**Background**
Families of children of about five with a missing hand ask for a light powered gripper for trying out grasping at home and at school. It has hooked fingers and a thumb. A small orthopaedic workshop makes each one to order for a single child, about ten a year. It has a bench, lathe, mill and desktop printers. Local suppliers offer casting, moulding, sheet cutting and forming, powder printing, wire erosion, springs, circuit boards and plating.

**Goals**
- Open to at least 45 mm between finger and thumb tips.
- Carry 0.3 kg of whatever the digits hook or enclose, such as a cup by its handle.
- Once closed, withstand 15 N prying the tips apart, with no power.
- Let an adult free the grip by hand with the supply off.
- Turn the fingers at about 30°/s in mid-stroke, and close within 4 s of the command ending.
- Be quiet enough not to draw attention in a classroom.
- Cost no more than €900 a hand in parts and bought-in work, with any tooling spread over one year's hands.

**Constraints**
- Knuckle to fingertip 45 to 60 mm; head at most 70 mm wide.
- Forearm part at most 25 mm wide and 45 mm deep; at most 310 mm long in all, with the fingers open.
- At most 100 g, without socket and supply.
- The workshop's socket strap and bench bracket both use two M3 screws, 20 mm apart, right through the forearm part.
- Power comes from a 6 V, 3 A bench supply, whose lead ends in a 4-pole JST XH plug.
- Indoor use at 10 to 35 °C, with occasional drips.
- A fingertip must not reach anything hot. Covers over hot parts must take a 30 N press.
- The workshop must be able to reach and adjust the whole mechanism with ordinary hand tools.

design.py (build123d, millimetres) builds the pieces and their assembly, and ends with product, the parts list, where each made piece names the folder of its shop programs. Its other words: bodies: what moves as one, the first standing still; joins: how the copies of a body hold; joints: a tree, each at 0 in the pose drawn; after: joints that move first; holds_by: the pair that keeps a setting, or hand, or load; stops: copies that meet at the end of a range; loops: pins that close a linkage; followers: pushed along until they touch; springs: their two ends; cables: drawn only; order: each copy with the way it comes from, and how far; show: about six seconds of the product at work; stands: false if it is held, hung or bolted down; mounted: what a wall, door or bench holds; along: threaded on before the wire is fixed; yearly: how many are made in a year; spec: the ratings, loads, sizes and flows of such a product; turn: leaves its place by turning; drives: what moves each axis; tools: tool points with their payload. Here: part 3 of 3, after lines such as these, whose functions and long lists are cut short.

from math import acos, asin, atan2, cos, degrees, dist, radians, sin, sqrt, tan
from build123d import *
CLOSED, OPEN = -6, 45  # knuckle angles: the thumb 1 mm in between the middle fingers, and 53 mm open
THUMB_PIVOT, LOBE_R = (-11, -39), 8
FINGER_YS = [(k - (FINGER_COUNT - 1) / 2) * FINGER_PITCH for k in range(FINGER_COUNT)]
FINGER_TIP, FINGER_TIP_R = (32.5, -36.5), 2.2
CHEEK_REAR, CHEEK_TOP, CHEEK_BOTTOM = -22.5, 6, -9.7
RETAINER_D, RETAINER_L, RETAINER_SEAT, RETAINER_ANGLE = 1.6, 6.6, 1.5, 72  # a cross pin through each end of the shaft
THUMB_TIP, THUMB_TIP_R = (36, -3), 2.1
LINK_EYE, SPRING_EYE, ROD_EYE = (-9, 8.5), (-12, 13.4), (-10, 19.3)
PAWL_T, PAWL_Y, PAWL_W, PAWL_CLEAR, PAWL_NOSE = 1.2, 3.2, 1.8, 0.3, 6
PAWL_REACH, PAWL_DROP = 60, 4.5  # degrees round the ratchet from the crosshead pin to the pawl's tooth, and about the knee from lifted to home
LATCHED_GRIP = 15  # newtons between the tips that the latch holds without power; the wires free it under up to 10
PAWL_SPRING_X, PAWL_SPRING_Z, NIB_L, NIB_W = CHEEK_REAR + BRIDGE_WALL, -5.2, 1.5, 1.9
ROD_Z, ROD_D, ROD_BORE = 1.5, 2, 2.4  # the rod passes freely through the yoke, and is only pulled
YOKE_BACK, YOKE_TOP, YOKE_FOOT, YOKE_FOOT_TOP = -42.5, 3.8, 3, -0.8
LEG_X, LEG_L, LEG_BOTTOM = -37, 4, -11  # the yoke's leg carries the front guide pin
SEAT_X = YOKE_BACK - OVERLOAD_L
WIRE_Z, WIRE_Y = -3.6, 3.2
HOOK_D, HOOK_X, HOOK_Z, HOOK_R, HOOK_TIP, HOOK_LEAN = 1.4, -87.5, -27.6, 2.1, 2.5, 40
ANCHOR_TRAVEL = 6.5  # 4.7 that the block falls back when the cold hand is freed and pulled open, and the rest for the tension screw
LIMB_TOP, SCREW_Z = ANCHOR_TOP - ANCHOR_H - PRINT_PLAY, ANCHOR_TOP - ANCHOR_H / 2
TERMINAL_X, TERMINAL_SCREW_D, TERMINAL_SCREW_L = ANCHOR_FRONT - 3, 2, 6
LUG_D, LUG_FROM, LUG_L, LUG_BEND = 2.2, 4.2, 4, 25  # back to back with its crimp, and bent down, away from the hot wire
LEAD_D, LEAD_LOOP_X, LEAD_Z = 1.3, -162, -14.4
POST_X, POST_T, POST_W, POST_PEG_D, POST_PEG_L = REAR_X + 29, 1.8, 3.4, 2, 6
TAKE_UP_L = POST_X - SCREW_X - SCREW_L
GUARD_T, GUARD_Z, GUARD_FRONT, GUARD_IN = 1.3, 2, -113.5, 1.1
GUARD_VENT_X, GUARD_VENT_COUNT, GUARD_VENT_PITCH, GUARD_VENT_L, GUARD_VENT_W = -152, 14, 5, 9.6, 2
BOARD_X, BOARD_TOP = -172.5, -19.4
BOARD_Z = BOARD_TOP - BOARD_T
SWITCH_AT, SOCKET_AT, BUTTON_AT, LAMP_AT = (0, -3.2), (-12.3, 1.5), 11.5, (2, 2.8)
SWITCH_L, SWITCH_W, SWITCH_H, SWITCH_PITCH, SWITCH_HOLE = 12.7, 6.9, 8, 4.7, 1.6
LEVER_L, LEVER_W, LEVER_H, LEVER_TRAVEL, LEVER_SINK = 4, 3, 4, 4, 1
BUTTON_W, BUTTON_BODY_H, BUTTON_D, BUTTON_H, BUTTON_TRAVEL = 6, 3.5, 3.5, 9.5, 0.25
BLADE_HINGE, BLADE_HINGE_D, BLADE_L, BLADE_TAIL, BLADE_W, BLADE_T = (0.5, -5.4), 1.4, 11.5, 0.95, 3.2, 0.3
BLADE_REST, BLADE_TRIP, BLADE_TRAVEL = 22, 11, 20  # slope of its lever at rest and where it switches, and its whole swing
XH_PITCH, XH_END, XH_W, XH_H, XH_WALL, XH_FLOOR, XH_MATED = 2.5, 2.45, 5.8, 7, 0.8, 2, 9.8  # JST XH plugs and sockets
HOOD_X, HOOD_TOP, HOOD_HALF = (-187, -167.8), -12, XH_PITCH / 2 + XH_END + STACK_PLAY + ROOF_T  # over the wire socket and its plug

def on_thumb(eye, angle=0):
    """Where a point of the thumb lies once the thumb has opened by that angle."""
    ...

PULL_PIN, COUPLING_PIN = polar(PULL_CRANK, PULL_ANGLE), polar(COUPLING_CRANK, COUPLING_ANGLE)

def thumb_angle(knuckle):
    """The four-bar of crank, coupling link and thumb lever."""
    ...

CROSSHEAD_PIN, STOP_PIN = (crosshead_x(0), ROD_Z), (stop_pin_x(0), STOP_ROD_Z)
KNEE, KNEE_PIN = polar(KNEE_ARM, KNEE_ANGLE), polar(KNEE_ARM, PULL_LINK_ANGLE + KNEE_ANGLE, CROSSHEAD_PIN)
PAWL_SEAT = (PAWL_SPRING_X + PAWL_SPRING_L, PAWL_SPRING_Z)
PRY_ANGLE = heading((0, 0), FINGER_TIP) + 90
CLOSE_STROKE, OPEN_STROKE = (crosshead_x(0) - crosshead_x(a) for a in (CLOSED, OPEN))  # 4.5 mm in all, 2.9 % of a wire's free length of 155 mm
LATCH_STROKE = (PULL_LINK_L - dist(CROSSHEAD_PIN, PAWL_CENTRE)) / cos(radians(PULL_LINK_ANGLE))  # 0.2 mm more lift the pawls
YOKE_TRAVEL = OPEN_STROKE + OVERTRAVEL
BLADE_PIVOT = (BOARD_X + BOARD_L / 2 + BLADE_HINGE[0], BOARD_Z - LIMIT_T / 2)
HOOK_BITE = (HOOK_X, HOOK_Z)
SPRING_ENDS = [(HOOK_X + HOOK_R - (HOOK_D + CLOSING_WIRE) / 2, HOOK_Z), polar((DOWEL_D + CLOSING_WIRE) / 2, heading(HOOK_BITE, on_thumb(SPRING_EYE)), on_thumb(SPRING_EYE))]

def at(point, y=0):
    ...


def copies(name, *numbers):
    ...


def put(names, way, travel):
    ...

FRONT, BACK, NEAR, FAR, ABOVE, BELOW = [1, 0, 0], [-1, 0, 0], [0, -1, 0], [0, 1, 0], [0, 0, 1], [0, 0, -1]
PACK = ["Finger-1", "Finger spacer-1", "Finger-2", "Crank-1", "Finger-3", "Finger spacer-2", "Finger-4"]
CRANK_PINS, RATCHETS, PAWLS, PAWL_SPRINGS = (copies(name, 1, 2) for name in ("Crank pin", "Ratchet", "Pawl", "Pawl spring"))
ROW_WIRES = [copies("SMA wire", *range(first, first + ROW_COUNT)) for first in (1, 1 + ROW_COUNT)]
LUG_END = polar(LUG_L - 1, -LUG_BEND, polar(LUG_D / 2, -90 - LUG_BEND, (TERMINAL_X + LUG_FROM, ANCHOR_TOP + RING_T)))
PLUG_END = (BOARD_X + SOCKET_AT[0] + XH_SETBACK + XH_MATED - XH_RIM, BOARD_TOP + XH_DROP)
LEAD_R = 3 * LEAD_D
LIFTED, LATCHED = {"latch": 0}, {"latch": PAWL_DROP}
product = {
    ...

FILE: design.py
    # Every pivot and slide is fitted with silicone PTFE grease.
    "joints": [
        {"name": "knuckle", "type": "hinge", "on": "frame", "moves": "fingers", "at": at((0, 0)), "axis": NEAR, "range": [CLOSED, OPEN], "after": LIFTED,
         "holds_by": "posed"},
        {"name": "thumb", "type": "hinge", "on": "frame", "moves": "thumb", "at": at(THUMB_PIVOT), "axis": FAR, "range": [thumb_angle(CLOSED), thumb_angle(OPEN)], "after": LIFTED},
        {"name": "pull", "type": "slide", "on": "frame", "moves": "pull rod", "at": at((CHEEK_REAR, ROD_Z)), "axis": BACK, "range": [CLOSE_STROKE - LATCH_STROKE, OPEN_STROKE], "after": LIFTED},
        {"name": "overload", "type": "slide", "on": "pull rod", "moves": "yoke", "at": at((LEG_X, ROD_Z)), "axis": BACK, "range": [0, YOKE_TRAVEL]},
        {"name": "take-up", "type": "slide", "on": "frame", "moves": "anchor", "at": at((TERMINAL_X, SCREW_Z)), "axis": BACK, "range": [0, ANCHOR_TRAVEL]},
        {"name": "pull pin", "type": "hinge", "on": "fingers", "moves": "pull link", "at": at(PULL_PIN), "axis": NEAR},
        {"name": "latch", "type": "hinge", "on": "pull link", "moves": "pawls", "at": at(KNEE_PIN), "axis": NEAR, "range": [0, PAWL_DROP]},
        {"name": "coupling pin", "type": "hinge", "on": "fingers", "moves": "coupling link", "at": at(COUPLING_PIN), "axis": NEAR},
        {"name": "rod pin", "type": "hinge", "on": "thumb", "moves": "stop rod", "at": at(on_thumb(ROD_EYE)), "axis": NEAR},
        {"name": "limit", "type": "hinge", "on": "frame", "moves": "limit lever", "at": at(BLADE_PIVOT, BLADE_HINGE[1]), "axis": ABOVE, "range": [0, BLADE_TRAVEL]},
        {"name": "main switch", "type": "slide", "on": "frame", "moves": "switch lever", "at": at((BOARD_X + SWITCH_AT[0], BOARD_Z - SWITCH_H), SWITCH_AT[1]), "axis": FRONT, "range": [0, LEVER_TRAVEL]},
        {"name": "button", "type": "slide", "on": "frame", "moves": "button", "at": at((BOARD_X + BUTTON_AT, BOARD_Z - BUTTON_H)), "axis": ABOVE, "range": [0, BUTTON_TRAVEL]},
    ],
    "loops": [
        {"between": ["pawls", "pull rod"], "at": at(CROSSHEAD_PIN), "axis": NEAR},
        {"between": ["coupling link", "thumb"], "at": at(on_thumb(LINK_EYE)), "axis": NEAR},
        {"between": ["frame", "stop rod"], "type": "slot", "at": at(STOP_PIN), "axis": NEAR, "along": FRONT},
    ],
    "followers": [{"joint": "limit", "between": ["Limit lever-1", "Trip wire-1"], "toward": -1}],
    "stops": [
        *[{"joint": "knuckle", "at": angle, "between": [finger, "Knuckle housing-1"]} for angle in (CLOSED, OPEN) for finger in copies("Finger", 1, 4)],
        {"joint": "thumb", "at": thumb_angle(OPEN), "between": ["Stop pin-1", "Middle spacer-1"]},
        {"joint": "latch", "at": 0, "between": ["Crosshead pin-1", "Pull link-1"]},
        *[{"joint": "latch", "at": PAWL_DROP, "between": [pawl, ratchet]} for pawl, ratchet in zip(PAWLS, RATCHETS)],
        {"joint": "overload", "at": 0, "between": ["Yoke-1", "Crosshead-1"]},
        {"joint": "overload", "at": YOKE_TRAVEL, "between": ["Guide pin-1", "Near plate-1"]},  # a fixed stop, so the travel left shrinks as the hand opens
        {"joint": "take-up", "at": 0, "between": ["Tension screw-1", "Rear spacer-1"]},
        {"joint": "take-up", "at": ANCHOR_TRAVEL, "between": ["Anchor block-1", "Rear spacer-1"]},
    ],
    "springs": [
        {"copy": "Overload spring-1", "from": ["pull rod", at((SEAT_X, ROD_Z))], "to": ["yoke", at((YOKE_BACK, ROD_Z))]},
        {"copy": "Take-up spring-1", "from": ["frame", at((POST_X, SCREW_Z))], "to": ["anchor", at((POST_X - TAKE_UP_L, SCREW_Z))]},
        *[{"copy": spring, "from": ["frame", at((PAWL_SPRING_X, PAWL_SPRING_Z), y)], "to": ["pawls", at(PAWL_SEAT, y)]} for spring, y in zip(PAWL_SPRINGS, (-PAWL_Y, PAWL_Y))],
        {"copy": "Closing spring-1", "from": ["frame", at(SPRING_ENDS[0])], "to": ["thumb", at(SPRING_ENDS[1])]},
    ],
    # On the mean lever of 5.1 mm. Rated: the 40 N at which the overload spring yields. Peak: the wires' 45 N. They pull the yoke, and only open
    # Speed: in the middle of the stroke. With the wait for the alloy to warm or cool, the hand opens in 1.9 s and closes in about 3 s.
    "drives": [{"joint": "knuckle", "by": ["Wire crimp-1", "SMA wire-1"], "rated": 0.2, "peak": 0.23, "speed": 30}],
    "tools": [{"on": "Finger-2", "at": at(FINGER_TIP), "payload_kg": 0.3}],  # of what the latched digits hook or enclose; the spring's pinch alone holds 50 g by friction
    # One rail: 6 V, 3 A from the bench supply at the supply socket, through a MOSFET that blocks swapped leads, a 3 A fuse and the main switch, which is the stop.
    # SMA wires, two rows of 1.12 ohm in series, 2.5 A: blue lead from that rail, white lead to the cut-out MOSFET, the drive MOSFET and a 30 milliohm shunt, both through the wire plug.
    # 5 V, 10 mA from a regulator on the board: controller, timer, lamp, button and the command pole of the supply socket.
    # The limit switch is the wires' thermostat: it takes the gate voltage off the cut-out MOSFET at the end of the stroke, before the alloy has wholly changed phase.
    # Behind it stands a thermal cut-out that needs neither yoke nor controller: a capacitor follows the voltage across the wires with their own time constant, and after 2.5 s of
    # full current, or at a mean of 8 W, the timer latches that MOSFET off until the main switch has been off. The wires then stay under 130 C, even with a shorted drive MOSFET.
    # The shunt tells the controller that the limit switch has opened; then, or after 2 s at most, it drops to a holding 6 W, for 5 s at most. Its firmware is not part of this design.
    "cables": [
        {"d": LEAD_D, "finish": finish, "through": [  # silicone leads of 0.35 mm2, in a loop that rolls as the anchor block moves
            ["anchor", at(LUG_END, side * WIRE_Y), [cos(radians(LUG_BEND)), 0, -sin(radians(LUG_BEND))]],
            ["frame", at((LEAD_LOOP_X, LEAD_Z + 2 * LEAD_R), SOCKET_AT[1] + side * XH_PITCH / 2), FRONT],
            ["frame", at((LEAD_LOOP_X + LEAD_R, LEAD_Z + LEAD_R), SOCKET_AT[1] + side * XH_PITCH / 2), BELOW],
            ["frame", at((LEAD_LOOP_X, LEAD_Z), SOCKET_AT[1] + side * XH_PITCH / 2), BACK],
            ["frame", at((HOOD_X[1], LEAD_Z), SOCKET_AT[1] + side * XH_PITCH / 2), BACK],
            ["frame", at(PLUG_END, SOCKET_AT[1] + side * XH_PITCH / 2), BACK]]}
        for side, finish in ((-1, "#1f5f9e rubber"), (1, "white rubber"))
    ],
    "order": [
        # The frame is bonded, and has cured, before anything that moves goes in.
        {"put": ["Near plate-1"]},
        put("Knuckle housing-1", FRONT, 40),
        put(copies("Palm pin", 1, 2), FAR, 20),
        put("Middle spacer-1", FAR, 20),
        put("Rear spacer-1", FAR, 20),
        put("Knuckle bush-1", NEAR, 6),
        put("Knuckle bush-2", FAR, 6),
        put("Thrust washer-1", FAR, 16),
        put("Thumb-1", FAR, 30),
        put("Thrust washer-2", FAR, 6),
        {"group": "finger pack", "steps": [
            {"put": ["Crank-1"]},
            put("Coupling link-1", BELOW, 8),
            put(CRANK_PINS, NEAR, 10),
            put("Ratchet-1", NEAR, 4),
            put("Ratchet-2", FAR, 4),
            {"group": "crosshead", "steps": [
                {"put": ["Crosshead-1"]},
                put("Pull link-1", FRONT, 8),
                put("Crosshead pin-1", NEAR, 8),
                put("Pawl-1", NEAR, 4),
                put("Pawl-2", FAR, 4),
                put("Knee pin-1", NEAR, 10)]},  # pressed with a forked shim between the pawls
            put("@crosshead", BACK, 16),
            put("Tie pin-1", NEAR, 28),
            *[put(part, NEAR, 20) for part in PACK[2::-1]],
            *[put(part, FAR, 20) for part in PACK[4:]]]},
        put(PAWL_SPRINGS, FRONT, 36),
        put("@finger pack", FRONT, 40),
        put("Knuckle shaft-1", NEAR, 62),
        put(copies("Shaft retainer", 1, 2), [cos(radians(RETAINER_ANGLE)), 0, sin(radians(RETAINER_ANGLE))], 12),
        {"put": ["Stop rod-1"], "path": [[-8, 0, 0], [0, 0, -20]]},
        put([*copies("Lever pin", 1, 2, 3), "Stop pin-1"], FAR, 14),
        {"group": "hook", "steps": [{"put": ["Spring hook-1"]}, put("Hook nut-1", BACK, 10)]},
        {**put("@hook", FRONT, 10), "turn": {"at": at(HOOK_BITE), "axis": FRONT, "angle": 90 - HOOK_LEAN}},
        put("Hook nut-2", BACK, 6),
        put("Closing spring-1", BACK, 10),
        {"put": ["Anchor block-1"], "path": [[-3.5, 0, 0], [0, 0, 18]]},
        put("Locknut-1", ABOVE, 18),
        put("Take-up spring-1", BACK, 30),
        put("Tension screw-1", BACK, 22),
        put(copies("Lead lug", 1, 2), ABOVE, 14),
        {"group": "actuator", "steps": [
            {"put": ["Yoke-1"]},
            put("Wire bridge-1", BELOW, 16),
            put("Wire shield-1", BACK, 10),
            put([*ROW_WIRES[0], *copies("Wire crimp", 1, 3)], NEAR, 6),
            put([*ROW_WIRES[1], *copies("Wire crimp", 2, 4)], FAR, 6),
            put(copies("Lock washer", 3, 4), BELOW, 16),
            put(copies("Terminal screw", 3, 4), BELOW, 20)]},
        put("@actuator", ABOVE, 30),
        put(copies("Guide pin", 1, 2), FAR, 18),
        {"put": ["Trip wire-1"], "path": [[-9, 0, 0], [0, 10, 0]]},
        put("Set screw-1", BELOW, 10),
        {"group": "spring rod", "steps": [{"put": ["Pull rod-1"]}, put("Spring seat-1", BACK, 8), put("Overload spring-1", FRONT, 85)]},
        {"put": ["@spring rod"], "path": [[-26, 0, 0], [0, 0, 10]]},  # the free spring is shorter than the rod, whose point the yoke guides to its thread
        put(copies("Lock washer", 1, 2), ABOVE, 10),
        put(copies("Terminal screw", 1, 2), ABOVE, 16),
        {"group": "driver", "steps": [
            {"put": ["Driver board-1"]},
            put("Wire socket-1", ABOVE, 6),
            put("Supply socket-1", BELOW, 6),
            put(["Limit switch-1", "Limit lever-1"], BELOW, 6),
            put(["Main switch-1", "Main switch lever-1"], BELOW, 6),
            put(["Button switch-1", "Button-1"], BELOW, 6),
            {"put": ["Wire plug-1"], "path": [[5.5, 0, 0], [0, 0, 8]]}]},  # its leads already hang through the hood
        put("@driver", BELOW, 16),
        put("Driver case-1", BELOW, 18),
        put(copies("Case screw", 1, 2), BELOW, 18),
        put("Wire guard-1", FAR, 20),
        {"put": ["Far plate-1"], "path": [[0, 5, 0], [0, 0, -8], [0, 24, 0]]},
        put([*copies("Plate screw", 1, 2, 3), *copies("Pin washer", 1, 2)], FAR, 12),
        put(copies("Pin screw", 1, 2), FAR, 8),
    ],
    "show": [
        {"move": {"knuckle": CLOSED, **LIFTED, "main switch": LEVER_TRAVEL}, "seconds": 0.5},
        {"move": {"knuckle": CLOSED, **LATCHED}, "seconds": 0.2},
        {"move": {"knuckle": CLOSED, **LIFTED, "button": BUTTON_TRAVEL}, "seconds": 0.2},
        {"move": {"knuckle": OPEN, **LIFTED}, "seconds": 1.9},
        {"move": {"button": 0}, "seconds": 0.3},
        {"move": {"knuckle": 0, **LIFTED}, "seconds": 2.7},
        {"move": {"knuckle": 0, **LATCHED}, "seconds": 0.5},
    ],
    "stands": False,
    "mounted": ["Far plate-1", "Near plate-1"],
    "spec": {
        "grams": 75,
        "volts": 6,
        "watts": 14,
        "hot": {wire: 90 for row in ROW_WIRES for wire in row},
        "loads": [
            {"on": "Wire guard-1", "newtons": 30, "way": BELOW, "at": at((GUARD_VENT_X, GUARD_Z + GUARD_T))},  # a firm press of a fingertip
            {"on": "Thumb-1", "newtons": LATCHED_GRIP, "way": BELOW, "at": at(on_thumb(THUMB_TIP))},
            *[{"on": finger, "newtons": LATCHED_GRIP / 2, "way": [cos(radians(PRY_ANGLE)), 0, sin(radians(PRY_ANGLE))], "at": at(FINGER_TIP, y)} for finger, y in zip(copies("Finger", 2, 3), FINGER_YS[1:])],
        ],
    },
}
